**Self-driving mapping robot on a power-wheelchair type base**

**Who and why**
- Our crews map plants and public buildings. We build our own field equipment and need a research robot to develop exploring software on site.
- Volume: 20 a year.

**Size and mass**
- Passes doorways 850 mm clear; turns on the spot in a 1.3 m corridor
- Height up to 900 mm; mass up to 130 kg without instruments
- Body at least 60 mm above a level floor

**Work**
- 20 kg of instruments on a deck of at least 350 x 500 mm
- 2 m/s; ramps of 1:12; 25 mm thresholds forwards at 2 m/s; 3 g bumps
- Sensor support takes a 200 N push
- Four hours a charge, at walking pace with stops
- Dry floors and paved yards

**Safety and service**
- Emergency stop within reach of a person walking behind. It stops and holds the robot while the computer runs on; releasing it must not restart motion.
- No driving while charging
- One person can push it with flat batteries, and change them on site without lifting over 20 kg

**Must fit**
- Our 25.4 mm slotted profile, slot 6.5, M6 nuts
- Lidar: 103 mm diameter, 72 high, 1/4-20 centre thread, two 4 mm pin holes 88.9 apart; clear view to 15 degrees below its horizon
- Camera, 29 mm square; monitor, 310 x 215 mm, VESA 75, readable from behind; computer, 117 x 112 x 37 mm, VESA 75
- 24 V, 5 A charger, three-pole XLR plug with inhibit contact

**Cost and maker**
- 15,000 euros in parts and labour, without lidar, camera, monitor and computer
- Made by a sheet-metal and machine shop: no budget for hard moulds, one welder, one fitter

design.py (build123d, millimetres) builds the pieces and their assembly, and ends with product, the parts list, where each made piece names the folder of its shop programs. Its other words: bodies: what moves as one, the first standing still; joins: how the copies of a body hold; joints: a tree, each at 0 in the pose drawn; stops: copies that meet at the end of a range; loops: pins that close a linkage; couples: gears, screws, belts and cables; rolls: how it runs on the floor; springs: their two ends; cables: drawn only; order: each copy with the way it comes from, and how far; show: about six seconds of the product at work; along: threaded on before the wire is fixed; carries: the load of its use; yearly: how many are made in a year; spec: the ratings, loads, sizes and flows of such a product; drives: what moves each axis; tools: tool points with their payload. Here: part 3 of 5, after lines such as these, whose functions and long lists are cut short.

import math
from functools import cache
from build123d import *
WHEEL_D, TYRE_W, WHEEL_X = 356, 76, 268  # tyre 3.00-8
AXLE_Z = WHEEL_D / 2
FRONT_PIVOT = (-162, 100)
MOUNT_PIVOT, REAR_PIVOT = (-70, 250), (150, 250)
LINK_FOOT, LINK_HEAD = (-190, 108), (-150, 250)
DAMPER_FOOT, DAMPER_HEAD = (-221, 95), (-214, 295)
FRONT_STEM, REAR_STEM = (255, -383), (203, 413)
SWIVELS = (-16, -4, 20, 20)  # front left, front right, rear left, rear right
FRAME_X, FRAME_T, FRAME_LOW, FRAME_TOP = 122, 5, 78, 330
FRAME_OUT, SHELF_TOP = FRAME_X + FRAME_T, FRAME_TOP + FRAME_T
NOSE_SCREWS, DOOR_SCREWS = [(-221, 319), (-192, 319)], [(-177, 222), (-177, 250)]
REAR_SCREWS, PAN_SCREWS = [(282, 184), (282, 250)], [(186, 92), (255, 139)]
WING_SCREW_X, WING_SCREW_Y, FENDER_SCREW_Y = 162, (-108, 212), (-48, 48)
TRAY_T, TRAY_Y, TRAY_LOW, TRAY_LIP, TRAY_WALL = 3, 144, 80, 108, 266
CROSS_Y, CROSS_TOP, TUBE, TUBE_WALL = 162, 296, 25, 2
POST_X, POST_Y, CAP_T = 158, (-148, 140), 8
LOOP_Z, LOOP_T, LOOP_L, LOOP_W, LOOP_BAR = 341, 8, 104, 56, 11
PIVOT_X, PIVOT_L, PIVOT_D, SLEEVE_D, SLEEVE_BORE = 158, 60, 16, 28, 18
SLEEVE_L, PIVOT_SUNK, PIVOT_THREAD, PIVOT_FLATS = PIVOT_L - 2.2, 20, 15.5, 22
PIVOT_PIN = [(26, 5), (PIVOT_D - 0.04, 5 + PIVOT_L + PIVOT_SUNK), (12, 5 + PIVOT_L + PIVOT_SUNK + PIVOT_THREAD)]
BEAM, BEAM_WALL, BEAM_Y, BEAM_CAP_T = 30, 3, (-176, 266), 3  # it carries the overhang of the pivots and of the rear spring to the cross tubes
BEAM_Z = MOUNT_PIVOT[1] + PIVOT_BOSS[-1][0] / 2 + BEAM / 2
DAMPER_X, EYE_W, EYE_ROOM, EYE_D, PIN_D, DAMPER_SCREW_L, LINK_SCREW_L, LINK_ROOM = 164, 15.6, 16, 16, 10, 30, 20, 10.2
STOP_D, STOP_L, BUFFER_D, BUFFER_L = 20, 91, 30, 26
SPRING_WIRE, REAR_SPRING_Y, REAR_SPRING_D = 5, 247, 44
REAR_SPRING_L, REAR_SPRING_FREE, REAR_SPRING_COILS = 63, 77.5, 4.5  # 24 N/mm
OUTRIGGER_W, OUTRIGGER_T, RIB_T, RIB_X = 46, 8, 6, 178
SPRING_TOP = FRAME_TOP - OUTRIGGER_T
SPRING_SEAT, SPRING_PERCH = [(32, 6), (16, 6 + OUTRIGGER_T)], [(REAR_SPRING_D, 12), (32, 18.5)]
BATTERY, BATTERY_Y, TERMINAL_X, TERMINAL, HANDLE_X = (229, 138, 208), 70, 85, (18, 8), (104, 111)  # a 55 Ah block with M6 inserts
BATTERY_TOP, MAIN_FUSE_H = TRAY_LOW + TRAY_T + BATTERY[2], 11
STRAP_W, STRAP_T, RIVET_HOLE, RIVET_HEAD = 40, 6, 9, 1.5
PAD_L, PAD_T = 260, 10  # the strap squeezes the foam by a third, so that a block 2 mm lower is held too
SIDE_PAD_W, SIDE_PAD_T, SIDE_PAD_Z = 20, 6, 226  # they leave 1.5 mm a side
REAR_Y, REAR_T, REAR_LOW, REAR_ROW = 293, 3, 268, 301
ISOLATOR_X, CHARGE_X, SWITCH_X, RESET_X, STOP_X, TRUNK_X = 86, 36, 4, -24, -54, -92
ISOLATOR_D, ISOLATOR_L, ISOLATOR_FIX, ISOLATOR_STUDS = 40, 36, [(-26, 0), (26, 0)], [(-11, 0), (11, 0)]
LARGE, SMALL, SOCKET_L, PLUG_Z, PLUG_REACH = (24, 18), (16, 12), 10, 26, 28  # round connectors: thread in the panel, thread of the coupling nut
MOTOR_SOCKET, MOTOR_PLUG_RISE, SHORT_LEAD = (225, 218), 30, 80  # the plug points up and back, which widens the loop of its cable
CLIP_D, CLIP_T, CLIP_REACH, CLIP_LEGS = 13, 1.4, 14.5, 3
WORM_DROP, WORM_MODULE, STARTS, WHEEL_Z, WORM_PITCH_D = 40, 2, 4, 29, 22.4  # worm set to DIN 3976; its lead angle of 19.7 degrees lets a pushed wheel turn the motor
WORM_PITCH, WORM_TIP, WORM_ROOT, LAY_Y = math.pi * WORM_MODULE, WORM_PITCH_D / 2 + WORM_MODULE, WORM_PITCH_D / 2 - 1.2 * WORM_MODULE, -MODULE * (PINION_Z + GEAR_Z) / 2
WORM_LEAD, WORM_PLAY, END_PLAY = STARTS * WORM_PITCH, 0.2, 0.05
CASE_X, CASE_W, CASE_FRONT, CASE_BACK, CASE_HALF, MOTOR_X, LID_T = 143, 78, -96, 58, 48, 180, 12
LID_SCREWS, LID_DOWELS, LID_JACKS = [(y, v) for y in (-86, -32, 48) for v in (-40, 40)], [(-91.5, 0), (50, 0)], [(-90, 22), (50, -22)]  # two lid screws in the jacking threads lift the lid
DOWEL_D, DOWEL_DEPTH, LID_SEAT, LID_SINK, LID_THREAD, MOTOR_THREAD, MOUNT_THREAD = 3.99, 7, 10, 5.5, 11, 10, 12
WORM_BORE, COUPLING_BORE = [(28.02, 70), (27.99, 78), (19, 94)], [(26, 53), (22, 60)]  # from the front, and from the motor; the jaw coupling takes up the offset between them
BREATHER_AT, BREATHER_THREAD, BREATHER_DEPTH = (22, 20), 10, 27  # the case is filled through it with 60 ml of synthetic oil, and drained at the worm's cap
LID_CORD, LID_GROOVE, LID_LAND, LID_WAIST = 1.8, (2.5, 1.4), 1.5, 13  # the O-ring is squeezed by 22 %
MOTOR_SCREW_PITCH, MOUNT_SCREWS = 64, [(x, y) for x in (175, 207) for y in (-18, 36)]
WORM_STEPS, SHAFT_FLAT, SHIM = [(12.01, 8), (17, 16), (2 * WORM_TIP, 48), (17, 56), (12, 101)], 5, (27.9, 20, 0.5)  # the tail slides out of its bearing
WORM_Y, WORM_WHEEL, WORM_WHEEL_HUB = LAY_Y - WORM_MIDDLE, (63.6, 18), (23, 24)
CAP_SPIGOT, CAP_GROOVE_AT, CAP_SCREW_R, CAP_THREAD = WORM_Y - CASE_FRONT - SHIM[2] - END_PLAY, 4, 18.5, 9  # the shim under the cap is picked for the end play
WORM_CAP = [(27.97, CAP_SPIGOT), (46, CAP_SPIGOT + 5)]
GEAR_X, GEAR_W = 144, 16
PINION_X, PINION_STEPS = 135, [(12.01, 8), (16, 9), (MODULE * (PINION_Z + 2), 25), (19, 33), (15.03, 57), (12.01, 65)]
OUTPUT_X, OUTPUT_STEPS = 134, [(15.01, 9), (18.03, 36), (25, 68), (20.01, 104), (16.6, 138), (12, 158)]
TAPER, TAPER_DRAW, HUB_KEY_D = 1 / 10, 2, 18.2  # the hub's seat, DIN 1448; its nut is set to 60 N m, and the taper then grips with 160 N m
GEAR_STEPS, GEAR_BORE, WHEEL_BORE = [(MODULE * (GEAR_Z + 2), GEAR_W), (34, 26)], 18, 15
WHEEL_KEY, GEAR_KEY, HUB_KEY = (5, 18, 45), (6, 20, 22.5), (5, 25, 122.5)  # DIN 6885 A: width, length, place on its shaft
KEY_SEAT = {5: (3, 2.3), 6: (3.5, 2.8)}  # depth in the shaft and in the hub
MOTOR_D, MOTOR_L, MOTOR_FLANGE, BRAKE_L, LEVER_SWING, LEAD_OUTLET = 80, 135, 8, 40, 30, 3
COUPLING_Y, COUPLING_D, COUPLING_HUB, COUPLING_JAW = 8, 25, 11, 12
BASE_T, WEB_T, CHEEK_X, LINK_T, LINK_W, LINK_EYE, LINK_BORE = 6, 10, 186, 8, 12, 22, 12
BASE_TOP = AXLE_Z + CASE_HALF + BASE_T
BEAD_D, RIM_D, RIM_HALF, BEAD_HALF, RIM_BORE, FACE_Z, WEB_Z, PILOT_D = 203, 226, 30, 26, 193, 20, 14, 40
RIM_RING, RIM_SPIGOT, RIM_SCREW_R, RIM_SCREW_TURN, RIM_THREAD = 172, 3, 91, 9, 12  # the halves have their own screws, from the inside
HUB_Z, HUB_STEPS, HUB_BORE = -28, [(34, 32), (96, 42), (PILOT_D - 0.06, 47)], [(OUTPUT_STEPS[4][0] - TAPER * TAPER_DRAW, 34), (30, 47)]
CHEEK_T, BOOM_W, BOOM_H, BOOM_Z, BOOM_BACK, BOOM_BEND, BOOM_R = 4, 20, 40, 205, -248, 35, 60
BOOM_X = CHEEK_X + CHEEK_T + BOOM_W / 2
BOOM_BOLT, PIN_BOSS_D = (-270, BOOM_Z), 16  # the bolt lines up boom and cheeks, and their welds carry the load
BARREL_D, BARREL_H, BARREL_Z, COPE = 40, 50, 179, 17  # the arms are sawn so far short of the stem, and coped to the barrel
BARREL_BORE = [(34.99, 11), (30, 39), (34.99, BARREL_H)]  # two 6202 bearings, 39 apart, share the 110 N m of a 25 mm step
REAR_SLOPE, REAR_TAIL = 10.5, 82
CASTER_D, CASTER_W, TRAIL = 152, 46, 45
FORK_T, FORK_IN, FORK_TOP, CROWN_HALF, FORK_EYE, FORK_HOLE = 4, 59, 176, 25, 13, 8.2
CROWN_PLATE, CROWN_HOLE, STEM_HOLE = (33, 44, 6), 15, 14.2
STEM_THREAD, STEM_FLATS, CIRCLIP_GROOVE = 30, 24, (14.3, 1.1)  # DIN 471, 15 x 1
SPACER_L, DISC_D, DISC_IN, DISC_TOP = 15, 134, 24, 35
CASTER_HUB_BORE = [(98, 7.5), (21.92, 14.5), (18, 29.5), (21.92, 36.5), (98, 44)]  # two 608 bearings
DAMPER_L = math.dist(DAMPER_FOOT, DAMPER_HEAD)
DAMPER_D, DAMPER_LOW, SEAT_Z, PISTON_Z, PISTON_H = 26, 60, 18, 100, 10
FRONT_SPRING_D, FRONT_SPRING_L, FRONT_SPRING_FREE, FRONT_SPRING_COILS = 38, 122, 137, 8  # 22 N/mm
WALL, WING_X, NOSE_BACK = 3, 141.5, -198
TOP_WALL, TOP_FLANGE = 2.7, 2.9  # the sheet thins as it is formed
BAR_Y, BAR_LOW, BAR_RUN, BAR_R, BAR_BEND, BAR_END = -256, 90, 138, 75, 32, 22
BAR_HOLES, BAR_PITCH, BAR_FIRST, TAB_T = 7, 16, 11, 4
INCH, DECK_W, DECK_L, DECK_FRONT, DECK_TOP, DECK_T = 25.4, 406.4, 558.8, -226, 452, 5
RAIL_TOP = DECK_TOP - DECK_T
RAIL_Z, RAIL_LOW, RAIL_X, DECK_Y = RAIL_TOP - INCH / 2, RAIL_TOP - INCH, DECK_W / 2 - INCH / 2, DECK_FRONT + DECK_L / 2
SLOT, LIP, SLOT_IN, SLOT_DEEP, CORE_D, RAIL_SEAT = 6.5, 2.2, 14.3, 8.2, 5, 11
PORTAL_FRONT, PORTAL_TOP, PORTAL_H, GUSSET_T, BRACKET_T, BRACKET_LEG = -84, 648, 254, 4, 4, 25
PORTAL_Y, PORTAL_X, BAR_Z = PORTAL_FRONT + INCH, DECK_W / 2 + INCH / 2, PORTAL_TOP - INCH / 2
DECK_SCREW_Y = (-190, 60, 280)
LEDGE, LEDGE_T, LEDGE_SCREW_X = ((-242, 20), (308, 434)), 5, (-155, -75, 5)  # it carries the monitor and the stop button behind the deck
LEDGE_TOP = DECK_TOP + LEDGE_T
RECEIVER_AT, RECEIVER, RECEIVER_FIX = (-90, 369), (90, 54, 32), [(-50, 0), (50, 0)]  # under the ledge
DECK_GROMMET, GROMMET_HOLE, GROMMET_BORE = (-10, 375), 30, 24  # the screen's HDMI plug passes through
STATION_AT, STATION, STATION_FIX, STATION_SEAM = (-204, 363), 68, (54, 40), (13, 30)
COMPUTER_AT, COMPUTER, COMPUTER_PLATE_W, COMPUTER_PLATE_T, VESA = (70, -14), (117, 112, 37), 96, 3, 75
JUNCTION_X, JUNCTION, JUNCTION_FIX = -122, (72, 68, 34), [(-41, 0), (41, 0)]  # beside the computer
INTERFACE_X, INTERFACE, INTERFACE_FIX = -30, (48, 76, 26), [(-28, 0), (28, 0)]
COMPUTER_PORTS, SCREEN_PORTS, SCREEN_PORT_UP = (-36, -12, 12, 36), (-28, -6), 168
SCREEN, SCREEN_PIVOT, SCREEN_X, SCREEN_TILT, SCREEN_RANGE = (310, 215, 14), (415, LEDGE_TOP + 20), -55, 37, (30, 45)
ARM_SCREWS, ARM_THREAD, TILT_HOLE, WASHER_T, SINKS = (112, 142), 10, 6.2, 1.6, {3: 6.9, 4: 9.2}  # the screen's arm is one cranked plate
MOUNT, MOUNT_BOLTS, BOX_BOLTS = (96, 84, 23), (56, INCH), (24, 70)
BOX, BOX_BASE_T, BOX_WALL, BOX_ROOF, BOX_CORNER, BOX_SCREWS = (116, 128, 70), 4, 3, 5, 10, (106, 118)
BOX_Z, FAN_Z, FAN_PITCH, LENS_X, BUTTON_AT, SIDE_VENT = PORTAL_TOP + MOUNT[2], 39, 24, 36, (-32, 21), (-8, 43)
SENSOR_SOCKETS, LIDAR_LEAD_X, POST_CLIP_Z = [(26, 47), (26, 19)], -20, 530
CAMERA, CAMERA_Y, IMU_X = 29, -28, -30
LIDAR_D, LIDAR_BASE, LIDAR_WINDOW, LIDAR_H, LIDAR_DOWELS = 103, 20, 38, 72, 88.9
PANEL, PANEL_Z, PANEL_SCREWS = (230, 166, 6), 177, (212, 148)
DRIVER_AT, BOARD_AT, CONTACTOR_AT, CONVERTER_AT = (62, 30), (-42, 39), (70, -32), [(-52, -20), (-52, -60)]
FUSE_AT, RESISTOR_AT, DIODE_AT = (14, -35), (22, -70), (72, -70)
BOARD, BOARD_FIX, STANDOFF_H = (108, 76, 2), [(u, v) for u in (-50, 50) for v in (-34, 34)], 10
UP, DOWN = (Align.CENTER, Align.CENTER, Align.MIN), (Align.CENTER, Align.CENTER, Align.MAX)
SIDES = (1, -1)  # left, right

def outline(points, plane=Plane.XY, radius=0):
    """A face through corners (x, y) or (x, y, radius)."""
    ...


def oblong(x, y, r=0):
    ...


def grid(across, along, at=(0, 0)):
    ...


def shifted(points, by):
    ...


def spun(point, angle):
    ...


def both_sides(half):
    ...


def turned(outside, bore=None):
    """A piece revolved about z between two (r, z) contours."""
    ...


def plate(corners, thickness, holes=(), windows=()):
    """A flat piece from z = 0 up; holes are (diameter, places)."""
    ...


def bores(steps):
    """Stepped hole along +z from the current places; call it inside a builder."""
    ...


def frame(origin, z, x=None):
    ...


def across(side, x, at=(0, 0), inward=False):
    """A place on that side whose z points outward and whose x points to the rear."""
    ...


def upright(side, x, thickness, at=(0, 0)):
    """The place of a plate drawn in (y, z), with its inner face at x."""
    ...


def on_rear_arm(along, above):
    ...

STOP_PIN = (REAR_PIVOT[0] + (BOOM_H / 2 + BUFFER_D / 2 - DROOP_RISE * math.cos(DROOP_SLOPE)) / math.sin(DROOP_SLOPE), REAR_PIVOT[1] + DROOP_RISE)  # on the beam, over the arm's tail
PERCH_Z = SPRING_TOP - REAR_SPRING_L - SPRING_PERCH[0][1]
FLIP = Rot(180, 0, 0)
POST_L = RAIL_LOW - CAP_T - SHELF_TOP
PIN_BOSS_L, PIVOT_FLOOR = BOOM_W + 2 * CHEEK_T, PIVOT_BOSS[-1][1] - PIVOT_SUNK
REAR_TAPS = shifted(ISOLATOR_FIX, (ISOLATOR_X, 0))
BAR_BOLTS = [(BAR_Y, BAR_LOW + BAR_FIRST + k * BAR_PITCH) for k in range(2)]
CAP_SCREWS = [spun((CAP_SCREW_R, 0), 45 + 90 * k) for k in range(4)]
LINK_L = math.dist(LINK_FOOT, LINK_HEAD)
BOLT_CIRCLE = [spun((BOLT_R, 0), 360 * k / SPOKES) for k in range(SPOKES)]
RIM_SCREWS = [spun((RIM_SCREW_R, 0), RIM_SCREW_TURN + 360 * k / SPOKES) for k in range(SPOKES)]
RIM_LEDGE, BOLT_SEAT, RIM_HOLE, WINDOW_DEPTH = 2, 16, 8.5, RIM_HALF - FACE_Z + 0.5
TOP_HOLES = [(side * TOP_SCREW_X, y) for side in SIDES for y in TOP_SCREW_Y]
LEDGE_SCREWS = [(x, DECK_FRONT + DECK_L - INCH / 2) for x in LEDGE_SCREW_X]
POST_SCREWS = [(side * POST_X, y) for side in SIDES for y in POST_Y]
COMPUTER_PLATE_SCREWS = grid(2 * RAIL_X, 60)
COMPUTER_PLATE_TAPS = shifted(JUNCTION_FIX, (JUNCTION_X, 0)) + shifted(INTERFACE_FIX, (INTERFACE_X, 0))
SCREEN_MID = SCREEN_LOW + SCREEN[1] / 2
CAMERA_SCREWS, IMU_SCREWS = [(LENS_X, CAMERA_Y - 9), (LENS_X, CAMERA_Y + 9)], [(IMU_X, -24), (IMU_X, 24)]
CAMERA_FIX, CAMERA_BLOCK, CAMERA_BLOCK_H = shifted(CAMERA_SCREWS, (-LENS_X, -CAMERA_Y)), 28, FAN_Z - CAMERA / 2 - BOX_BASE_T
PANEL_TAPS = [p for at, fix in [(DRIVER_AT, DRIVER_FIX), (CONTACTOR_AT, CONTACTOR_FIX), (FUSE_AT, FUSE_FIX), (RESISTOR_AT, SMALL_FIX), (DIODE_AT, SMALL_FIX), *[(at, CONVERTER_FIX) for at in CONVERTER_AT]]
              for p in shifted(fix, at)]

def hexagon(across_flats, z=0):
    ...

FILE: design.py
def make_motor_case():
    """The flange's face lies on z = 0 and the shaft points to -z."""
    r = MOTOR_D / 2
    with BuildPart() as case:
        add(plate(oblong((1 - r, r - 1), (1 - r, r - 1), 6), MOTOR_FLANGE, [(5.5, grid(MOTOR_SCREW_PITCH, MOTOR_SCREW_PITCH)), (20, [(0, 0)])]))
        add(turned([(12.5, -3), (12.98, -2.5), (12.98, 0), (r - 2, 0), (r - 2, MOTOR_FLANGE), (r, MOTOR_FLANGE), (r, 20), (r - 1, 20), (r - 1, 98), (r, 98), (r, MOTOR_L)],
                   [(6.5, -3), (6.5, 8), (14, 8), (14, 16), (36, 16), (36, 123), (14, 123), (14, 131), (6.5, 131), (6.5, MOTOR_L)]))
        with Locations(*[Rot(0, 0, 90 * k) * frame((20.5, 0, 110), (1, 0, 0)) for k in range(4)]):  # brush holders and their caps
            Cylinder(7, r + 3 - 20.5, align=UP)
    return case.part


def make_motor_magnet():
    with BuildPart() as magnet:
        revolve(outline(oblong((29, 36), (26, 88)), Plane.XZ), Axis.Z, 70)
    return magnet.part


MOTOR_SHAFT = CASE_BACK - COUPLING_Y - COUPLING_HUB - COUPLING_JAW


def make_motor_armature():
    with BuildPart() as armature:
        add(turned([(5.5, -MOTOR_SHAFT), (6, 0.5 - MOTOR_SHAFT), (6, 18), (22, 18), (26, 27), (28.3, 27), (28.3, 87), (26, 87), (22, 99), (20, 99), (20, 120), (6, 120), (6, MOTOR_L), (5, MOTOR_L), (5, MOTOR_L + 16)]))
        with Locations((SHAFT_FLAT, 0, -MOTOR_SHAFT)):
            Box(5, 20, COUPLING_HUB + 1, align=(Align.MIN, Align.CENTER, Align.MIN), mode=Mode.SUBTRACT)  # its end stops the coupling
    return armature.part


def make_brake_disc():
    return turned([(29, 0.1), (29, 5.5), (9, 5.5), (9, 14)], [(5, 0.1), (5, 14)])


def make_brake_coil():
    return turned([(36, 0), (36, 30)], [(31, 0), (31, 5.6), (10, 5.6), (10, 30)])


def make_brake_cover():
    with BuildPart() as cover:
        add(turned([(MOTOR_D / 2, 0), (MOTOR_D / 2, BRAKE_L, 4), (20, BRAKE_L)], [(37, 0), (37, BRAKE_L - 3), (0, BRAKE_L - 3), (0, BRAKE_L)]))
        window = [(0, 0), *[spun((x, 4 * way), way * LEVER_SWING / 2) for x, way in ((0, -1), (60, -1), (60, 1), (0, 1))]]
        extrude(outline(window, Plane.XY.offset(30)), 5, mode=Mode.SUBTRACT)
        with Locations((0, 0, BRAKE_L)):  # outlet of the motor's and the brake's leads
            Cylinder(9, LEAD_OUTLET, align=UP)
    return cover.part


def make_freewheel_lever():
    with BuildPart() as lever:
        with BuildSketch(Plane.XY.offset(30)):
            Circle(20)
            Rectangle(50, 8, align=(Align.MIN, Align.CENTER))
        extrude(amount=4)
        with Locations((0, 0, 24)):
            Cylinder(9.95, 6, align=UP)
        with Locations((56, 0, 32)):
            Box(22, 14, 10)
    return lever.part


def coupling_sectors(first, gap):
    with BuildSketch() as jaws:
        for k in range(first, 8, 4 if gap else 2):
            add(outline([(0, 0), spun((20, 0), 45 * k - 22.5), spun((20, 0), 45 * k + 22.5)]))
        Circle(COUPLING_D / 2, mode=Mode.INTERSECT)
        Circle(5, mode=Mode.SUBTRACT if gap else Mode.ADD)
    return jaws.sketch


def make_coupling_hub():
    with BuildPart() as hub:
        with BuildSketch():
            Circle(COUPLING_D / 2)
            Circle(6, mode=Mode.SUBTRACT)
            with Locations((SHAFT_FLAT, 0)):
                Rectangle(2, 8, align=(Align.MIN, Align.CENTER))
        extrude(amount=-COUPLING_HUB)
        extrude(coupling_sectors(1, True), COUPLING_JAW - 1, dir=(0, 0, 1))
    return hub.part


def make_coupling_spider():
    with BuildPart() as spider:
        extrude(coupling_sectors(0, False), COUPLING_JAW, dir=(0, 0, 1))
    return spider.part


def make_battery():
    w, d, h = BATTERY
    with BuildPart() as battery:
        Box(w, d, h, align=UP)
        chamfer(battery.edges(), 3)
        with Locations((-TERMINAL_X, 0, h), (TERMINAL_X, 0, h)):
            Cylinder(TERMINAL[0] / 2, TERMINAL[1], align=UP)
        with Locations((-TERMINAL_X, 0, h - 4), (TERMINAL_X, 0, h - 4)):
            bores([(6, TERMINAL[1] + 4)])
        for x in (HANDLE_X[0], -HANDLE_X[1]):  # lifting handles
            loop = [(-52, h), (-52, h + 32, 12), (52, h + 32, 12), (52, h), (45, h), (45, h + 25, 5), (-45, h + 25, 5), (-45, h)]
            extrude(outline(loop, Plane.YZ.offset(x)), HANDLE_X[1] - HANDLE_X[0], dir=(1, 0, 0))
    return battery.part


def make_terminal_boot():
    """Drawn before the post stretches it; the lead leaves along +y."""
    r = TERMINAL[0] / 2
    with BuildPart() as boot:
        add(turned([(r + 2, 0), (r + 2, 30, 3), (5, 30)], [(0.965 * r, 0), (0.965 * r, TERMINAL[1] - 1), (r, TERMINAL[1]), (r, 28), (0, 28), (0, 30)]))
        with Locations((0, 0, 6)):
            Box(9, 2 * r, 21, align=(Align.CENTER, Align.MIN, Align.MIN), mode=Mode.SUBTRACT)
    return boot.part


def make_isolator():
    """Its flange lies on z = 0."""
    r = ISOLATOR_D / 2
    with BuildPart() as isolator:
        add(plate(oblong((-31, 31), (-r - 3, r + 3), 10), 3, [(4.5, ISOLATOR_FIX)]))
        add(turned([(r - 2, -ISOLATOR_L), (r, 2 - ISOLATOR_L), (r, 0), (16, 0), (16, 9)]))
        with Locations((0, 0, -6)):
            bores([(14.06, 15)])
        with Locations(*[(*p, -ISOLATOR_L) for p in ISOLATOR_STUDS]):
            Cylinder(4, 10, align=DOWN)
    return isolator.part


def make_isolator_knob():
    with BuildPart() as knob:
        add(turned([(7, -5.9), (7, 9.1), (15, 9.1), (15, 13)]))
        extrude(outline(oblong((-5, 5), (-17, 21), 4), Plane.XY.offset(11)), 16)
    return knob.part


def module_case(flange, body, fix, studs=(), hole=4.5):
    """A potted electric unit on a screwed flange."""
    with BuildPart() as unit:
        add(plate(oblong((-flange[0] / 2, flange[0] / 2), (-flange[1] / 2, flange[1] / 2), 3), 3, [(hole, fix)]))
        extrude(outline(oblong((-body[0] / 2, body[0] / 2), (-body[1] / 2, body[1] / 2), 2.5)), body[2])
        for stud in studs:
            with Locations((*stud, body[2])):
                Cylinder(4, 8, align=UP)
    return unit.part


DRIVER_H, CONTACTOR_H, FUSE_H, CONVERTER_H, SMALL_H = 38, 48, 20, 24, 14
DRIVER_STUDS, CONTACTOR_STUDS = [(u, 28) for u in (-24, -8, 8, 24)] + [(-12, -28), (12, -28)], [(-11, 0), (11, 0)]
FUSE_STUDS, SMALL_STUDS = [(0, -8), (0, 8)], [(-8, 0), (8, 0)]


def make_standoff():
    with BuildPart() as standoff:
        extrude(hexagon(5), STANDOFF_H)
        Cylinder(1.5, 6, align=DOWN)
        with Locations(Pos(0, 0, STANDOFF_H) * FLIP):
            bores([(3, 7)])
    return standoff.part


def make_charge_socket():
    """Female XLR: its contacts lie inside the insert, and the charger's plug enters the ring round it."""
    r = LARGE[0] / 2
    with BuildPart() as socket:
        add(turned([(r - 1, -24), (r - 1, -SOCKET_L - 1), (r, -SOCKET_L), (r, 0), (r + 3, 0), (r + 3, 2)], [(0, -24), (0, 1), (7.8, 1), (7.8, -14), (9.6, -14), (9.6, 2)]))
        with Locations(Pos(0, 0, 1) * FLIP):
            with PolarLocations(4, 3, angular_range=270):
                bores([(2.6, 12)])
    return socket.part


def make_socket(size):
    """Its flange lies on the panel at z = 0."""
    r, nose = [d / 2 for d in size]
    return turned([(r, -SOCKET_L), (r, 0), (r + 3, 0), (r + 3, 2), (nose, 2), (nose, 12)], [(0, -SOCKET_L), (0, 4), (nose - 2, 4), (nose - 2, 12)])


def make_plug(size):
    """Angled, with its coupling nut; the cable leaves along +x."""
    nose = size[1] / 2
    top = PLUG_Z + nose + 2
    with BuildPart() as plug:
        add(turned([(nose + 2.5, 2), (nose + 2.5, 15), (nose + 1.5, 16), (nose + 1.5, top, 1.5), (2, top)], [(nose, 2), (nose, 12), (0, 12), (0, top)]))
        with Locations(frame((0, 0, PLUG_Z), (1, 0, 0))):
            Cone(nose, nose - 2, PLUG_REACH, align=UP)
    return plug.part


SWITCH_PIVOT, SWITCH_TILT, SWITCH_TABS, SWITCH_DEPTH = 7.8, 13, (-9.5, 0), 28


def make_main_switch():
    """Its case seats behind the panel at z = 0; the lever swings along x."""
    with BuildPart() as switch:
        Box(29, 17.5, 20, align=DOWN)
        add(turned([(6, 0), (6, 11.2), (5.2, 12)], [(0, 0), (0, 3), (4.37, 3), (4.37, 12)]))
        with Locations(*[(x, 0, -20) for x in SWITCH_TABS]):
            Box(0.8, 6.3, SWITCH_DEPTH - 20, align=DOWN)
    return switch.part


def make_switch_lever():
    with BuildPart() as lever:
        with Locations(Pos(0, 0, SWITCH_PIVOT) * Rot(0, -SWITCH_TILT, 0)):
            add(turned([(2, -3.8), (4.32, -1.5, 3), (4.32, 1.5, 3), (2, 3.8), (3, 20, 2), (1, 21.7)]))
    return lever.part


def make_cable_clip():
    """A P-clip on z = 0 about its screw; the cable runs along y on its -x side."""
    middle = (-CLIP_REACH, CLIP_D / 2 + CLIP_T)
    with BuildPart() as clip:
        with BuildSketch(Plane.XZ):
            add(outline(oblong((-CLIP_REACH, 6), (0, CLIP_LEGS))))
            with Locations(middle):
                Circle(middle[1])
                Circle(CLIP_D / 2, mode=Mode.SUBTRACT)
        extrude(amount=6, both=True)
        bores([(5.3, CLIP_LEGS)])
    return clip.part


def make_computer():
    w, d, h = COMPUTER
    with BuildPart() as computer:
        extrude(outline(oblong((-w / 2, w / 2), (-d / 2, d / 2), 10)), h)
        with GridLocations(VESA, VESA, 2, 2):
            bores([(4, 8)])
        with Locations(*[(x, -d / 2, h / 2) for x in COMPUTER_PORTS], (w / 2, -22, h / 2)):  # ports
            Box(14, 14, 9, mode=Mode.SUBTRACT)
    return computer.part


def make_screen():
    """Its back lies on z = 0."""
    w, h, t = SCREEN
    with BuildPart() as screen:
        extrude(outline(oblong((-w / 2, w / 2), (4 - h / 2, h / 2 - 1.5), 6), Plane.XY.offset(3)), t - 3)
        extrude(outline(oblong((36 - w / 2, w / 2 - 36), (28 - h / 2, h / 2 - 8), 12)), 3)  # raised back
        for side in SIDES:  # corner bumpers
            for ends in ((-h / 2, 55 - h / 2), (h / 2 - 36, h / 2)):
                extrude(outline(oblong(sorted((side * (w / 2 - 32), side * (w / 2 + 1.5))), ends, 5)), t)
        with Locations(*[(-x, SCREEN_PORT_UP - SCREEN_MID) for x in SCREEN_PORTS]):  # ports
            Box(15, 8, 10, mode=Mode.SUBTRACT)
        extrude(outline(oblong((-145, 145), (-72, 94)), Plane.XY.offset(t)), -1, mode=Mode.SUBTRACT)
        with GridLocations(VESA, VESA, 2, 2):
            bores([(4, 7)])
    return screen.part


def station_shell():
    a = STATION / 2
    with BuildPart() as shell:
        extrude(outline(oblong((-a, a), (-a, a), 5)), 53)
        fillet(shell.edges().group_by(Axis.Z)[-1], 3)
        extrude(outline(oblong((2.5 - a, a - 2.5), (2.5 - a, a - 2.5), 3), Plane.XY.offset(8)), 42, mode=Mode.SUBTRACT)
    return shell.part


def below_station_seam():
    """The seam dips at the corners and rises in the middle of each side."""
    wave = both_sides([(STATION, -1), (STATION, STATION_SEAM[0]), (24, STATION_SEAM[0], 8), (11, STATION_SEAM[1], 8)])
    with BuildPart() as room:
        for plane in (Plane.XZ, Plane.YZ):
            extrude(outline(wave, plane), STATION, both=True)
    return room.part


def make_station_base():
    with BuildPart() as base:
        add(station_shell() & below_station_seam())
        bores([(12, 8)])
        with GridLocations(*STATION_FIX, 2, 2):
            bores([(4, 8)])
    return base.part


def make_station_lid():
    with BuildPart() as lid:
        add(station_shell() - below_station_seam())
        Hole(11)  # for a 22 mm button
        with Locations((0, 0, 51.5)):
            with GridLocations(STATION - 15, STATION - 15, 2, 2):
                bores([(6, 3)])
    return lid.part


def make_station_collar():
    return turned([(14.5, 20), (14.5, 50), (11, 50), (11, 53), (15, 53), (15, 68), (14, 69)], [(0, 20), (0, 58), (9.1, 58), (9.1, 69)])


def make_station_head():
    return turned([(9, 63), (9, 74), (17, 74), (18.5, 89), (17, 92, 2), (8, 92.5)])


def make_lidar_base():
    r = LIDAR_D / 2
    with BuildPart() as base:
        add(turned([(r - 1, 0), (r, 1), (r, LIDAR_BASE)], [(0, 0), (0, 40), (6, 40), (6, 14), (r - 3, 14), (r - 3, LIDAR_BASE)]))
        bores([(6.35, 10)])
        with GridLocations(LIDAR_DOWELS, 0, 2, 1):
            bores([(4, 6)])
        with Locations(frame((LIDAR_LEAD_X, r - 8, 9), (0, 1, 0))):  # cable outlet
            Cylinder(5, 14, align=UP)
    return base.part


def make_lidar_window():
    return turned([(LIDAR_D / 2 - 0.7, LIDAR_BASE), (LIDAR_D / 2 - 0.7, LIDAR_BASE + LIDAR_WINDOW)], [(LIDAR_D / 2 - 3, LIDAR_BASE), (LIDAR_D / 2 - 3, LIDAR_BASE + LIDAR_WINDOW)])

def make_lidar_cap():
    r, z = LIDAR_D / 2, LIDAR_BASE + LIDAR_WINDOW
    return turned([(r, z), (r, LIDAR_H - 1, 3), (30, LIDAR_H)], [(r - 3, z), (r - 3, LIDAR_H - 5), (0, LIDAR_H - 4), (0, LIDAR_H)])


def make_lidar_rotor():
    with BuildPart() as rotor:
        add(turned([(12, 14.1), (12, 16), (44, 16), (44, 22), (14, 22), (14, 44)], [(6.03, 14.1), (6.03, 44)]))
        with Locations((0, -26, 22)):  # lens frame
            Box(58, 14, 36, align=UP)
        with Locations((0, 25, 22)):  # emitter and receiver boards
            Box(52, 16, 36, align=UP)
        with Locations(*[frame((x, -33, 40), (0, -1, 0)) for x in (-14, 14)]):
            Cylinder(12, 4, align=UP)
    return rotor.part


def make_camera():
    """It stands on z = 0 and looks toward -y."""
    with BuildPart() as camera:
        Box(CAMERA, 30, CAMERA, align=UP)
        with Locations(frame((0, -15, CAMERA / 2), (0, 1, 0))):
            bores([(25.4, 5)])  # C-mount
        with Locations(*CAMERA_FIX):
            bores([(3, 6)])
    return camera.part


def make_lens():
    return turned([(12.7, -4), (12.7, 0), (13, 0), (13, 23), (14.5, 23), (14.5, 29), (13, 29), (13, 31), (14.5, 31), (14.5, 40)], [(9, -4), (9, 32), (11, 32), (11, 37), (12.5, 40)])


def make_lens_glass():
    return turned([(11, 32), (11, 36.5), (6, 38.5, 14), (0.01, 38.5)])


def make_inertial_unit():
    with BuildPart() as unit:
        add(plate(oblong((-21, 21), (-28.5, 28.5), 3), 3, [(3.4, shifted(IMU_SCREWS, (-IMU_X, 0)))]))
        extrude(outline(oblong((-21, 21), (-19, 19), 3)), 23)
    return unit.part


def make_fan():
    with BuildPart() as fan:
        add(plate(oblong((-15, 15), (-15, 15), 2), 10, [(3, grid(FAN_PITCH, FAN_PITCH)), (28, [(0, 0)])]))
        Cylinder(8, 10, align=UP)
        with Locations((0, 0, 5)):
            with PolarLocations(11, 7):
                Box(7, 7, 0.8, rotation=(35, 0, 0))
    return fan.part


def make_button(d=12):
    r = d / 2
    return turned([(r - 0.5, -18), (r, -17), (r, 0), (r + 1, 0), (r + 1, 1), (r - 1, 2), (r - 1.5, 2), (r - 1.5, 3)])


def make_panel_nut(across_flats, height, d=12):
    with BuildPart() as nut:
        extrude(hexagon(across_flats), height)
        Hole(d / 2)
    return nut.part


# ---------------------------------------------------------------- places: the left side's copies come first

X, Y, Z = (1, 0, 0), (0, 1, 0), (0, 0, 1)
PIVOTS = [MOUNT_PIVOT, FRONT_PIVOT, REAR_PIVOT]
REAR_UP = (0, *spun((0, 1), -REAR_SLOPE))
SCREEN_OUT = (0, *spun((1, 0), SCREEN_TILT))
WORM_Z = AXLE_Z - WORM_DROP
WHEEL_TURN = 90
SLEEVE_X, REAR_X, LINK_X = PIVOT_X + 1.1, REAR_STEM[0], CHEEK_X - 1.1
STEMS = [(side * x, y) for x, y in (FRONT_STEM, REAR_STEM) for side in SIDES]


def minus(way):
    return tuple(-v for v in way)


def sided(place):
    return [p for side in SIDES for found in [place(side)] for p in (found if isinstance(found, list) else [found])]


def lying(side, z, thickness):
    """The place of a level plate that is turned over for the right side."""
    return Pos(0, 0, z) if side > 0 else frame((0, 0, z + thickness), minus(Z), minus(X))


def on_axle(side, x):
    return across(side, x, (0, AXLE_Z)) * Rot(0, 0, side * WHEEL_TURN)


def on_lay(side, x):
    return across(side, x, (LAY_Y, AXLE_Z))


def on_worm(side, y, turning=False):
    return frame((side * MOTOR_X, y, WORM_Z), Y, Z) * Rot(0, 0, 180 / STARTS * (turning and side < 0))


def on_wheel(side, z):
    return on_axle(side, WHEEL_X + z)


def on_brake(side):
    return frame((side * MOTOR_X, CASE_BACK + MOTOR_L, WORM_Z), Y, (side, 0, 0))


def on_damper(side, z=0):
    return frame((side * DAMPER_X, *DAMPER_FOOT), DAMPER_WAY, X) * Pos(0, 0, z)


def on_spring(side, z):
    return Pos(side * REAR_X, REAR_SPRING_Y, z)


def on_rear(x, inside=False, way=X):
    return frame((x, REAR_Y - REAR_T * inside, REAR_ROW), minus(Y) if inside else Y, way)


def under_deck(x, y=0, below=0):
    return Pos(x, COMPUTER_AT[1] + y, RAIL_LOW - COMPUTER_PLATE_T - below) * FLIP


def on_key(shaft, key, d):
    return shaft * frame((d / 2 - KEY_SEAT[key[0]][0], 0, key[2]), X, Z)


def on_screen(x, out, up):
    return (x, *[p + q for p, q in zip(SCREEN_PIVOT, spun((out, up), SCREEN_TILT))])


def on_panel(u, v, out=0):
    return (-u, TRAY_Y + PANEL[2] + out, PANEL_Z + v)


def on_box(x, y, z):
    return (x, PORTAL_Y + y, BOX_Z + z)


def panel_places(places, out=0):
    return [frame(on_panel(*p, out), Y, minus(X)) for p in places]


def box_places(places, z, way=Z):
    return [frame(on_box(*p, z), way) for p in places]


def on_casters(z):
    return [Pos(*stem, z) * Rot(0, 0, turn) for stem, turn in zip(STEMS, SWIVELS)]


def on_caster_axles(*offsets, way=X):
    return [caster * frame((0, TRAIL, 0), way) * Pos(0, 0, z) for caster in on_casters(CASTER_D / 2) for z in offsets]


DAMPER_WAY = (0, (DAMPER_HEAD[0] - DAMPER_FOOT[0]) / DAMPER_L, (DAMPER_HEAD[1] - DAMPER_FOOT[1]) / DAMPER_L)
LINK_WAY = (0, (LINK_HEAD[0] - LINK_FOOT[0]) / LINK_L, (LINK_HEAD[1] - LINK_FOOT[1]) / LINK_L)
BARREL_WAYS = [(-side * math.sin(math.radians(BOOM_BEND)), math.cos(math.radians(BOOM_BEND)), 0) for side in SIDES] + [minus(Y)] * 2
COVER_SCREWS = [(side, at) for screws in (DOOR_SCREWS, NOSE_SCREWS, REAR_SCREWS, PAN_SCREWS) for side in SIDES for at in screws]
END_RAIL_Y = (DECK_FRONT + INCH / 2, DECK_FRONT + DECK_L - INCH / 2)
TIE_Y, TIE_Z = PORTAL_FRONT - INCH / 2, RAIL_LOW - INCH / 2
PORTAL_BACK = PORTAL_FRONT + 2 * INCH
PORTAL_FACES = [(PORTAL_FRONT, minus(Y)), (PORTAL_BACK, Y)]

# Places on the rails' faces, with x along the slot
POST_GUSSET_SLOTS = [[frame((side * PORTAL_X, y, BAR_Z - k * INCH), way, Z) for y, way in PORTAL_FACES for k in range(3)] for side in SIDES]
POST_BRACKET_SLOTS = [[frame((side * PORTAL_X, PORTAL_FRONT, z), minus(Y), Z) for z in (RAIL_Z, TIE_Z)] + [frame((side * PORTAL_X, PORTAL_BACK, RAIL_Z), Y, Z)] for side in SIDES]
BAR_GUSSET_SLOTS = [frame((side * (PORTAL_X - k * INCH), y, BAR_Z), way, X) for side in SIDES for y, way in PORTAL_FACES for k in (1, 2)]
MOUNT_SLOTS = [frame((*p, PORTAL_TOP), Z, X) for p in grid(*MOUNT_BOLTS, (0, PORTAL_Y))]
DECK_SLOTS = [[frame((side * RAIL_X, y, RAIL_TOP), Z, Y) for y in DECK_SCREW_Y] for side in SIDES]
COMPUTER_SLOTS = [[frame((x, COMPUTER_AT[1] + y, RAIL_LOW), minus(Z), Y) for x, y in COMPUTER_PLATE_SCREWS if x * side > 0] for side in SIDES]
RAIL_BRACKET_SLOTS = [[frame((side * DECK_W / 2, y, RAIL_Z), (side, 0, 0), Y) for y in (TIE_Y, PORTAL_BACK + INCH / 2)] for side in SIDES]
POST_CLIP = frame((PORTAL_X, PORTAL_BACK, POST_CLIP_Z), Y, minus(X))
SWITCH_PLACE = frame((SWITCH_X, REAR_Y - REAR_T, REAR_ROW), Y, minus(Z))
PLUS_POSTS, MINUS_POSTS = [[(way * s * TERMINAL_X, s * BATTERY_Y) for s in SIDES] for way in (1, -1)]
POST_TOP = BATTERY_TOP + TERMINAL[1]
LEDGE_SLOTS = [frame((*p, RAIL_TOP), Z, X) for p in LEDGE_SCREWS]


def raised(by, *slots):
    return [p * Pos(0, 0, by) for row in slots for p in row]


AT = {
    "Side plate": sided(lambda s: upright(s, FRAME_X, FRAME_T)),
    "Shelf": sided(lambda s: lying(s, FRAME_TOP, FRAME_T)),
    "Battery tray": [Pos(0, 0, TRAY_LOW)],
    "Axle tube": [across(1, 0, at) for at in (FRONT_PIVOT, DAMPER_HEAD)],
    "Side beam": sided(lambda s: Pos(s * (FRAME_OUT + BEAM / 2), 0, BEAM_Z)),
    "Beam cap": sided(lambda s: [frame((s * (FRAME_OUT + BEAM / 2), y, BEAM_Z), (0, way, 0)) for y, way in zip(BEAM_Y, (-1, 1))]),
    "Cross tube": [Pos(0, y, CROSS_TOP - TUBE / 2) for y in (-CROSS_Y, CROSS_Y)],
    "Deck post": [Pos(*p, SHELF_TOP) for p in POST_SCREWS],
    "Post cap": [Pos(*p, SHELF_TOP + POST_L) for p in POST_SCREWS],
    "Tie down loop": [Pos(x, y, LOOP_Z) * Rot(0, 0, math.copysign(45 if x > 0 else 135, y)) for x, y in POST_SCREWS],
    "Pivot boss": sided(lambda s: [across(s, FRAME_X, p) for p in PIVOTS]),
    "Damper boss": sided(lambda s: across(s, FRAME_X, DAMPER_HEAD)),
    "Stop pin": sided(lambda s: across(s, FRAME_X, STOP_PIN)),
    "Stop buffer": sided(lambda s: across(s, FRAME_X + STOP_L + 3 - BUFFER_L, STOP_PIN)),
    "Outrigger": sided(lambda s: on_spring(s, SPRING_TOP) * Rot(0, 0, 90 - 90 * s)),
    "Outrigger rib": sided(lambda s: frame((0, REAR_SPRING_Y + s * RIB_T / 2, 0), (0, -s, 0), (s, 0, 0))),
    **{name: sided(lambda s: on_spring(s, SPRING_TOP - SPRING_SEAT[0][1])) for name in ("Spring seat", "Bump stop")},
    "Spring perch": sided(lambda s: on_spring(s, PERCH_Z)),
    "Rear panel": [frame((0, REAR_Y, REAR_ROW), minus(Y), X)],
    "Bar tab": sided(lambda s: upright(s, TUBE / 2, TAB_T)),
    "Centre bar": [Pos(0, BAR_Y, BAR_LOW)],
    "Bar bolt": [across(1, TUBE / 2 + TAB_T, p) for p in BAR_BOLTS],
    "Bar nut": [across(-1, TUBE / 2 + TAB_T, p) for p in BAR_BOLTS],
    "Battery": [Pos(0, y, TRAY_LOW + TRAY_T) for y in (-BATTERY_Y, BATTERY_Y)],
    "Battery strap": [Pos(0, 0, CROSS_TOP + RIVET_HEAD)],
    "Battery pad": [Pos(0, 0, CROSS_TOP + RIVET_HEAD - PAD_T)],
    "Side pad": sided(lambda s: across(s, FRAME_X, (0, SIDE_PAD_Z), True)),
    "Rivet nut": [Pos(0, y, CROSS_TOP) for y in (-CROSS_Y, CROSS_Y)],
    "Strap screw": [Pos(0, y, CROSS_TOP + RIVET_HEAD + STRAP_T) for y in (-CROSS_Y, CROSS_Y)],
    "Main fuse": [Pos(*p, POST_TOP) for p in PLUS_POSTS], "Fuse screw": [Pos(*p, POST_TOP + MAIN_FUSE_H) for p in PLUS_POSTS], "Battery screw": [Pos(*p, POST_TOP) for p in MINUS_POSTS],
    "Terminal boot": [Pos(*p, BATTERY_TOP) * Rot(0, 0, turn) for p, turn in zip(PLUS_POSTS + MINUS_POSTS, (0, 0, 180, 0))],
    **{name: sided(lambda s: across(s, FRAME_OUT, MOTOR_SOCKET) * Rot(0, 0, s * MOTOR_PLUG_RISE)) for name in ("Motor socket", "Motor plug")},

    "Gear case left": [across(1, CASE_X, (0, AXLE_Z))],
    "Gear case right": [across(-1, CASE_X, (0, AXLE_Z))],
    "Gear lid": sided(lambda s: across(s, CASE_X, (0, AXLE_Z))),
    "Lid seal": sided(lambda s: across(s, CASE_X, (0, AXLE_Z))),
    "Lid screw": sided(lambda s: [across(s, CASE_X - LID_T + LID_SINK, (y, AXLE_Z + v), True) for y, v in LID_SCREWS]),
    "Lid dowel": sided(lambda s: [across(s, CASE_X - 6, (y, AXLE_Z + v)) for y, v in LID_DOWELS]),
    "Worm": sided(lambda s: on_worm(s, WORM_Y, True)),
    "Worm wheel": sided(lambda s: on_lay(s, MOTOR_X)),
    "Pinion shaft": sided(lambda s: on_lay(s, PINION_X)),
    "Wheel key": sided(lambda s: on_key(on_lay(s, PINION_X), WHEEL_KEY, WHEEL_BORE)),
    "Output shaft": sided(lambda s: on_axle(s, OUTPUT_X)),
    "Output gear": sided(lambda s: on_axle(s, GEAR_X)),
    "Gear key": sided(lambda s: on_key(on_axle(s, OUTPUT_X), GEAR_KEY, GEAR_BORE)),
    "Hub key": sided(lambda s: on_key(on_axle(s, OUTPUT_X), HUB_KEY, HUB_KEY_D)),
    "Worm shim": sided(lambda s: on_worm(s, WORM_Y - END_PLAY) * FLIP),
    "Worm cap": sided(lambda s: on_worm(s, CASE_FRONT + CAP_SPIGOT) * FLIP),
    "Cap seal": sided(lambda s: on_worm(s, CASE_FRONT + CAP_SPIGOT - CAP_GROOVE_AT - LID_GROOVE[0] / 2)),
    "Cap screw": sided(lambda s: [on_worm(s, CASE_FRONT + CAP_SPIGOT - WORM_CAP[1][1]) * FLIP * Pos(*p) for p in CAP_SCREWS]),
    "Breather": sided(lambda s: frame((s * (CASE_X + BREATHER_AT[1]), CASE_FRONT, AXLE_Z + BREATHER_AT[0]), minus(Y))),
    "Worm nose bearing": sided(lambda s: on_worm(s, WORM_Y)),
    "Worm tail bearing": sided(lambda s: on_worm(s, WORM_Y + WORM_STEPS[3][1])),
    "Lay bearing": sided(lambda s: [on_lay(s, PINION_X + z) for z in (0, PINION_STEPS[-2][1])]),
    "Lid bearing": sided(lambda s: on_axle(s, OUTPUT_X)),
    "Wheel bearing": sided(lambda s: on_axle(s, OUTPUT_X + OUTPUT_STEPS[2][1])),
    "Input seal": sided(lambda s: on_worm(s, CASE_BACK - COUPLING_BORE[0][1]) * FLIP),
    "Output seal": sided(lambda s: on_axle(s, CASE_X + CASE_W) * FLIP),
    "Sealing cap": sided(lambda s: on_lay(s, CASE_X + CASE_W) * FLIP),
    "Coupling hub": sided(lambda s: [on_worm(s, COUPLING_Y + COUPLING_HUB, True), on_worm(s, COUPLING_Y + COUPLING_HUB + COUPLING_JAW, True) * FLIP]),
    "Coupling spider": sided(lambda s: on_worm(s, COUPLING_Y + COUPLING_HUB, True)),
    "Motor case": sided(lambda s: on_worm(s, CASE_BACK)),
    "Motor magnet": sided(lambda s: [on_worm(s, CASE_BACK) * Rot(0, 0, 90 * k + 10) for k in range(4)]),
    "Motor bearing": sided(lambda s: [on_worm(s, CASE_BACK + z) for z in (8, 123)]),
    "Motor armature": sided(lambda s: on_worm(s, CASE_BACK, True)),
    "Brake disc": sided(on_brake), "Brake coil": sided(on_brake), "Brake cover": sided(on_brake),
    "Freewheel lever": sided(lambda s: on_brake(s) * Rot(0, 0, -s * LEVER_SWING / 2)),  # both are pressed down to push the robot
    "Motor screw": sided(lambda s: [on_worm(s, CASE_BACK + MOTOR_FLANGE) * Pos(*p) for p in grid(MOTOR_SCREW_PITCH, MOTOR_SCREW_PITCH)]),
    "Mount base": sided(lambda s: lying(s, BASE_TOP - BASE_T, BASE_T)),
    "Mount web": sided(lambda s: upright(s, CHEEK_X, WEB_T)),
    "Mount screw": sided(lambda s: [Pos(s * x, y, BASE_TOP) for x, y in MOUNT_SCREWS]),
    "Pivot sleeve": sided(lambda s: [across(s, SLEEVE_X, p) for p in PIVOTS]),
    "Pivot bush": sided(lambda s: [place for p in PIVOTS for place in (across(s, SLEEVE_X, p, True), across(s, SLEEVE_X + SLEEVE_L, p))]),
    "Pivot pin": sided(lambda s: [across(s, PIVOT_X + PIVOT_L + PIVOT_PIN[0][1], p, True) for p in PIVOTS]),
    "Link": sided(lambda s: frame((s * (LINK_X - LINK_T), *LINK_FOOT), (s, 0, 0), LINK_WAY)),
    "Link bush": sided(lambda s: [across(s, LINK_X, p) for p in (LINK_HEAD, LINK_FOOT)]),
    "Link screw": sided(lambda s: [across(s, CHEEK_X + LINK_SCREW_L - LINK_ROOM, p, True) for p in (LINK_HEAD, LINK_FOOT)]),

    "Hub": sided(lambda s: on_wheel(s, HUB_Z)),
    "Hub washer": sided(lambda s: on_wheel(s, HUB_Z + HUB_BORE[0][1])),
    "Hub nut": sided(lambda s: on_wheel(s, HUB_Z + HUB_BORE[0][1] + 2.5)),
    "Inner rim": sided(lambda s: on_wheel(s, 0)), "Outer rim": sided(lambda s: on_wheel(s, 0)), "Drive tyre": sided(lambda s: on_wheel(s, 0)),
    "Wheel bolt": sided(lambda s: [on_wheel(s, RIM_HALF - RIM_LEDGE) * Pos(*p) for p in BOLT_CIRCLE]),
    "Rim screw": sided(lambda s: [on_wheel(s, -RIM_SPIGOT) * Pos(*p) * FLIP for p in RIM_SCREWS]),

    "Arm cheek": sided(lambda s: [upright(s, x, CHEEK_T) for x in (CHEEK_X, CHEEK_X + CHEEK_T + BOOM_W)]),
    "Link boss": sided(lambda s: [across(s, CHEEK_X + PIN_BOSS_L, p, True) for p in (LINK_HEAD, LINK_FOOT)]),
    "Foot boss": sided(lambda s: across(s, CHEEK_X + PIN_BOSS_L, DAMPER_FOOT, True)),
    "Boom": sided(lambda s: frame((s * BOOM_X, BOOM_BACK, BOOM_Z), (0, 0, s), (s, 0, 0))),
    "Boom bolt": sided(lambda s: across(s, CHEEK_X, BOOM_BOLT, True)),
    "Boom nut": sided(lambda s: across(s, CHEEK_X + PIN_BOSS_L, BOOM_BOLT)),
    "Rear arm": sided(lambda s: frame((s * REAR_X, *REAR_PIVOT), REAR_UP, X)),
    "Arm plug": sided(lambda s: frame((s * BOOM_X, BOOM_BACK, BOOM_Z), Y, X)) + sided(lambda s: frame((s * REAR_X, *on_rear_arm(-REAR_TAIL, 0)), (0, *spun((-1, 0), -REAR_SLOPE)), X)),
    "Rear spring": sided(lambda s: on_spring(s, SPRING_TOP - REAR_SPRING_L)),
    "Damper body": sided(on_damper), "Damper rod": sided(on_damper),
    "Front spring": sided(lambda s: on_damper(s, SEAT_Z)),
    "Spring collar": sided(lambda s: on_damper(s, SEAT_Z + FRONT_SPRING_L)),
    "Damper screw": sided(lambda s: [across(s, DAMPER_X + DAMPER_SCREW_L - EYE_ROOM / 2, DAMPER_FOOT, True), across(s, DAMPER_X - DAMPER_SCREW_L + EYE_ROOM / 2, DAMPER_HEAD)]),
    "Barrel": [frame((*stem, BARREL_Z), Z, way) for stem, way in zip(STEMS, BARREL_WAYS)],
    "Barrel cap": on_casters(BARREL_Z + BARREL_H),
    "Stem bearing": [p * Pos(0, 0, z) for p in on_casters(BARREL_Z) for z in (0, BARREL_BORE[1][1])],
    "Caster stem": on_casters(FORK_TOP - STEM_THREAD), "Stem spacer": on_casters(BARREL_Z + BARREL_BORE[0][1]), "Stem circlip": on_casters(BARREL_Z + BARREL_H + 0.05),
    "Fork": on_casters(FORK_TOP), "Crown plate": on_casters(FORK_TOP - FORK_T - CROWN_PLATE[2]),
    "Stem nut": [p * FLIP for p in on_casters(FORK_TOP - FORK_T - CROWN_PLATE[2])],
    "Caster hub": on_caster_axles(-CASTER_HUB_BORE[-1][1] / 2), "Caster tyre": on_caster_axles(0),
    "Caster bearing": on_caster_axles(-SPACER_L / 2 - 7, SPACER_L / 2),
    "Wheel spacer": on_caster_axles(-SPACER_L / 2),
    "Disc spacer": [p for pair in zip(on_caster_axles(FORK_IN / 2 - SPACER_L), on_caster_axles(FORK_IN / 2 - SPACER_L, way=minus(X))) for p in pair],
    "Caster disc left": on_caster_axles(0), "Caster disc right": on_caster_axles(0, way=minus(X)),
    "Caster bolt": on_caster_axles(FORK_IN / 2 + FORK_T, way=minus(X)), "Caster nut": on_caster_axles(FORK_IN / 2 + FORK_T),

    **{name: [Pos()] for name in ("Nose", "Front cover", "Front wing left", "Front wing right", "Rear wing left", "Rear wing right", "Fender left", "Fender right")},
    "Rear cover": [across(1, 0)], "Rear pan": [across(1, 0)],
    "Top cover": [Pos(0, 0, SHELF_TOP)],
    "Cover insert": [across(side, FRAME_X - 0.2, at) for side, at in COVER_SCREWS],
    "Cover screw": [across(side, FRAME_OUT, at) for side, at in COVER_SCREWS],
    "Wing screw": sided(lambda s: [Pos(s * WING_SCREW_X, y, SHELF_TOP + WALL) for y in WING_SCREW_Y]),
    "Fender screw": sided(lambda s: [Pos(s * WING_SCREW_X, y, SHELF_TOP + 2 * WALL) for y in FENDER_SCREW_Y]),
    "Top screw": [Pos(*p, SHELF_TOP + TOP_FLANGE) for p in TOP_HOLES],
    "Battery isolator": [on_rear(ISOLATOR_X)], "Isolator knob": [on_rear(ISOLATOR_X)], "Isolator screw": [on_rear(x) * Pos(0, 0, 3) for x, _ in REAR_TAPS],
    "Charge socket": [on_rear(CHARGE_X)], "Reset button": [on_rear(RESET_X)],
    **{name: [on_rear(TRUNK_X, way=minus(X))] for name in ("Trunk socket", "Trunk plug")}, **{name: [on_rear(STOP_X, way=Z)] for name in ("Stop socket", "Stop plug")},
    "Socket nut": [on_rear(x, True) for x in (CHARGE_X, TRUNK_X)] + sided(lambda s: across(s, FRAME_X, MOTOR_SOCKET, True)),
    "Small socket nut": [on_rear(x, True) for x in (RESET_X, STOP_X)] + [frame(on_box(x, BOX[1] / 2 - BOX_WALL, z), minus(Y)) for x, z in SENSOR_SOCKETS],
    "Main switch": [SWITCH_PLACE], "Switch lever": [SWITCH_PLACE], "Switch nut": [SWITCH_PLACE * Pos(0, 0, REAR_T)],
    "Cable clip": [POST_CLIP], "Post clip screw": raised(CLIP_LEGS, [POST_CLIP]), "Clip nut": [POST_CLIP * Pos(0, 0, -LIP) * Rot(0, 0, 90)],

    "Electronics plate": panel_places([(0, 0)], -PANEL[2]),
    "Panel stud": panel_places(grid(*PANEL_SCREWS), -PANEL[2] - TRAY_T), "Panel nut": panel_places(grid(*PANEL_SCREWS)),
    "Motor driver": panel_places([DRIVER_AT]), "Contactor": panel_places([CONTACTOR_AT]), "Auxiliary fuse": panel_places([FUSE_AT]),
    "Precharge resistor": panel_places([RESISTOR_AT]), "Bypass diode": panel_places([DIODE_AT]),
    "Computer converter": panel_places(CONVERTER_AT[:1]), "Sensor converter": panel_places(CONVERTER_AT[1:]),
    "Module screw": panel_places(PANEL_TAPS, 3),
    "Standoff": panel_places(shifted(BOARD_FIX, BOARD_AT)),
    "Power board": panel_places([BOARD_AT], STANDOFF_H),
    "Board screw": panel_places(shifted(BOARD_FIX, BOARD_AT), STANDOFF_H + BOARD[2]),

    "End rail": [frame((0, y, RAIL_Z), X, (0, way, 0)) for y, way in zip(END_RAIL_Y, (-1, 1))],
    "Side rail": sided(lambda s: frame((s * RAIL_X, DECK_Y, RAIL_Z), Y, (s, 0, 0))),
    "Inner rail": [frame((0, y, RAIL_Z), X, Z) for y in POST_Y],
    "Tie rail": [frame((0, TIE_Y, TIE_Z), X, Y)],
    "Portal post": sided(lambda s: frame((s * PORTAL_X, PORTAL_Y, PORTAL_TOP - PORTAL_H / 2), Z, Y)),
    "Crossbar": [frame((0, PORTAL_Y, BAR_Z), X, Y)],
    "Rail cap": sided(lambda s: [across(s, DECK_W / 2, (y, RAIL_Z)) for y in END_RAIL_Y]),
    "Post end cap": sided(lambda s: frame((s * PORTAL_X, PORTAL_Y, PORTAL_TOP), Z, Y)),
    "Corner screw": [frame((s * RAIL_X, y + way * (INCH / 2 - SLOT_DEEP), RAIL_Z), (0, way, 0)) for y, way in zip(END_RAIL_Y, (-1, 1)) for s in SIDES],
    "Rail screw": sided(lambda s: [across(s, DECK_W / 2 - SLOT_DEEP, (y, RAIL_Z)) for y in POST_Y]),
    "Post screw": [Pos(*p, RAIL_TOP - SLOT_DEEP) for p in POST_SCREWS],
    "Gusset": sided(lambda s: [frame((s * PORTAL_X, y + GUSSET_T * (s < 0), BAR_Z), (0, s, 0), (-s, 0, 0)) for y in (PORTAL_FRONT - GUSSET_T, PORTAL_BACK)]),
    "Portal bracket": sided(lambda s: frame((s * DECK_W / 2, PORTAL_FRONT, RAIL_LOW), (0, 0, -s), (s, 0, 0))),
    "Portal cleat": sided(lambda s: frame((s * DECK_W / 2, PORTAL_BACK, RAIL_Z), (0, 0, s), (s, 0, 0))),
    "Post nut": raised(-LIP, POST_GUSSET_SLOTS[0], POST_BRACKET_SLOTS[0], POST_GUSSET_SLOTS[1], POST_BRACKET_SLOTS[1]),
    "Crossbar nut": raised(-LIP, BAR_GUSSET_SLOTS, MOUNT_SLOTS),
    "Side rail nut": raised(-LIP, *[rows[k] for k in range(2) for rows in (DECK_SLOTS, COMPUTER_SLOTS, RAIL_BRACKET_SLOTS)]),
    "Ledge nut": raised(-LIP, LEDGE_SLOTS),
    "Gusset screw": raised(GUSSET_T, *POST_GUSSET_SLOTS, BAR_GUSSET_SLOTS),
    "Bracket screw": raised(BRACKET_T, POST_BRACKET_SLOTS[0], RAIL_BRACKET_SLOTS[0], POST_BRACKET_SLOTS[1], RAIL_BRACKET_SLOTS[1]),
    "Tie screw": sided(lambda s: across(s, DECK_W / 2 + BRACKET_T, (TIE_Y, TIE_Z))),
    "Deck plate": [Pos(0, 0, RAIL_TOP)],
    "Deck washer": raised(DECK_T, *DECK_SLOTS),
    "Deck screw": raised(DECK_T + WASHER_T, *DECK_SLOTS),
    "Rear ledge": [Pos(0, 0, DECK_TOP)],
    "Ledge screw": raised(DECK_T + LEDGE_T, LEDGE_SLOTS),
    "Radio receiver": [Pos(*RECEIVER_AT, DECK_TOP) * FLIP],
    "Receiver screw": [Pos(*p, DECK_TOP - 3) * FLIP for p in shifted(RECEIVER_FIX, RECEIVER_AT)],
    "Deck grommet": [Pos(*DECK_GROMMET, LEDGE_TOP)],
    "Computer plate": [Pos(0, COMPUTER_AT[1], RAIL_LOW - COMPUTER_PLATE_T)],
    "Computer plate screw": raised(COMPUTER_PLATE_T, *COMPUTER_SLOTS),
    "Computer": [under_deck(COMPUTER_AT[0])], "Junction box": [under_deck(JUNCTION_X)], "Lidar interface": [under_deck(INTERFACE_X)],
    "Junction screw": [under_deck(*p, 3) for p in COMPUTER_PLATE_TAPS],
    "Computer screw": [Pos(*p, RAIL_LOW) for p in grid(VESA, VESA, COMPUTER_AT)],
    **{name: [Pos(*STATION_AT, LEDGE_TOP)] for name in ("Stop box", "Stop lid", "Stop collar", "Stop button")},
    "Stop box screw": [Pos(*p, DECK_TOP) * FLIP for p in grid(*STATION_FIX, STATION_AT)],
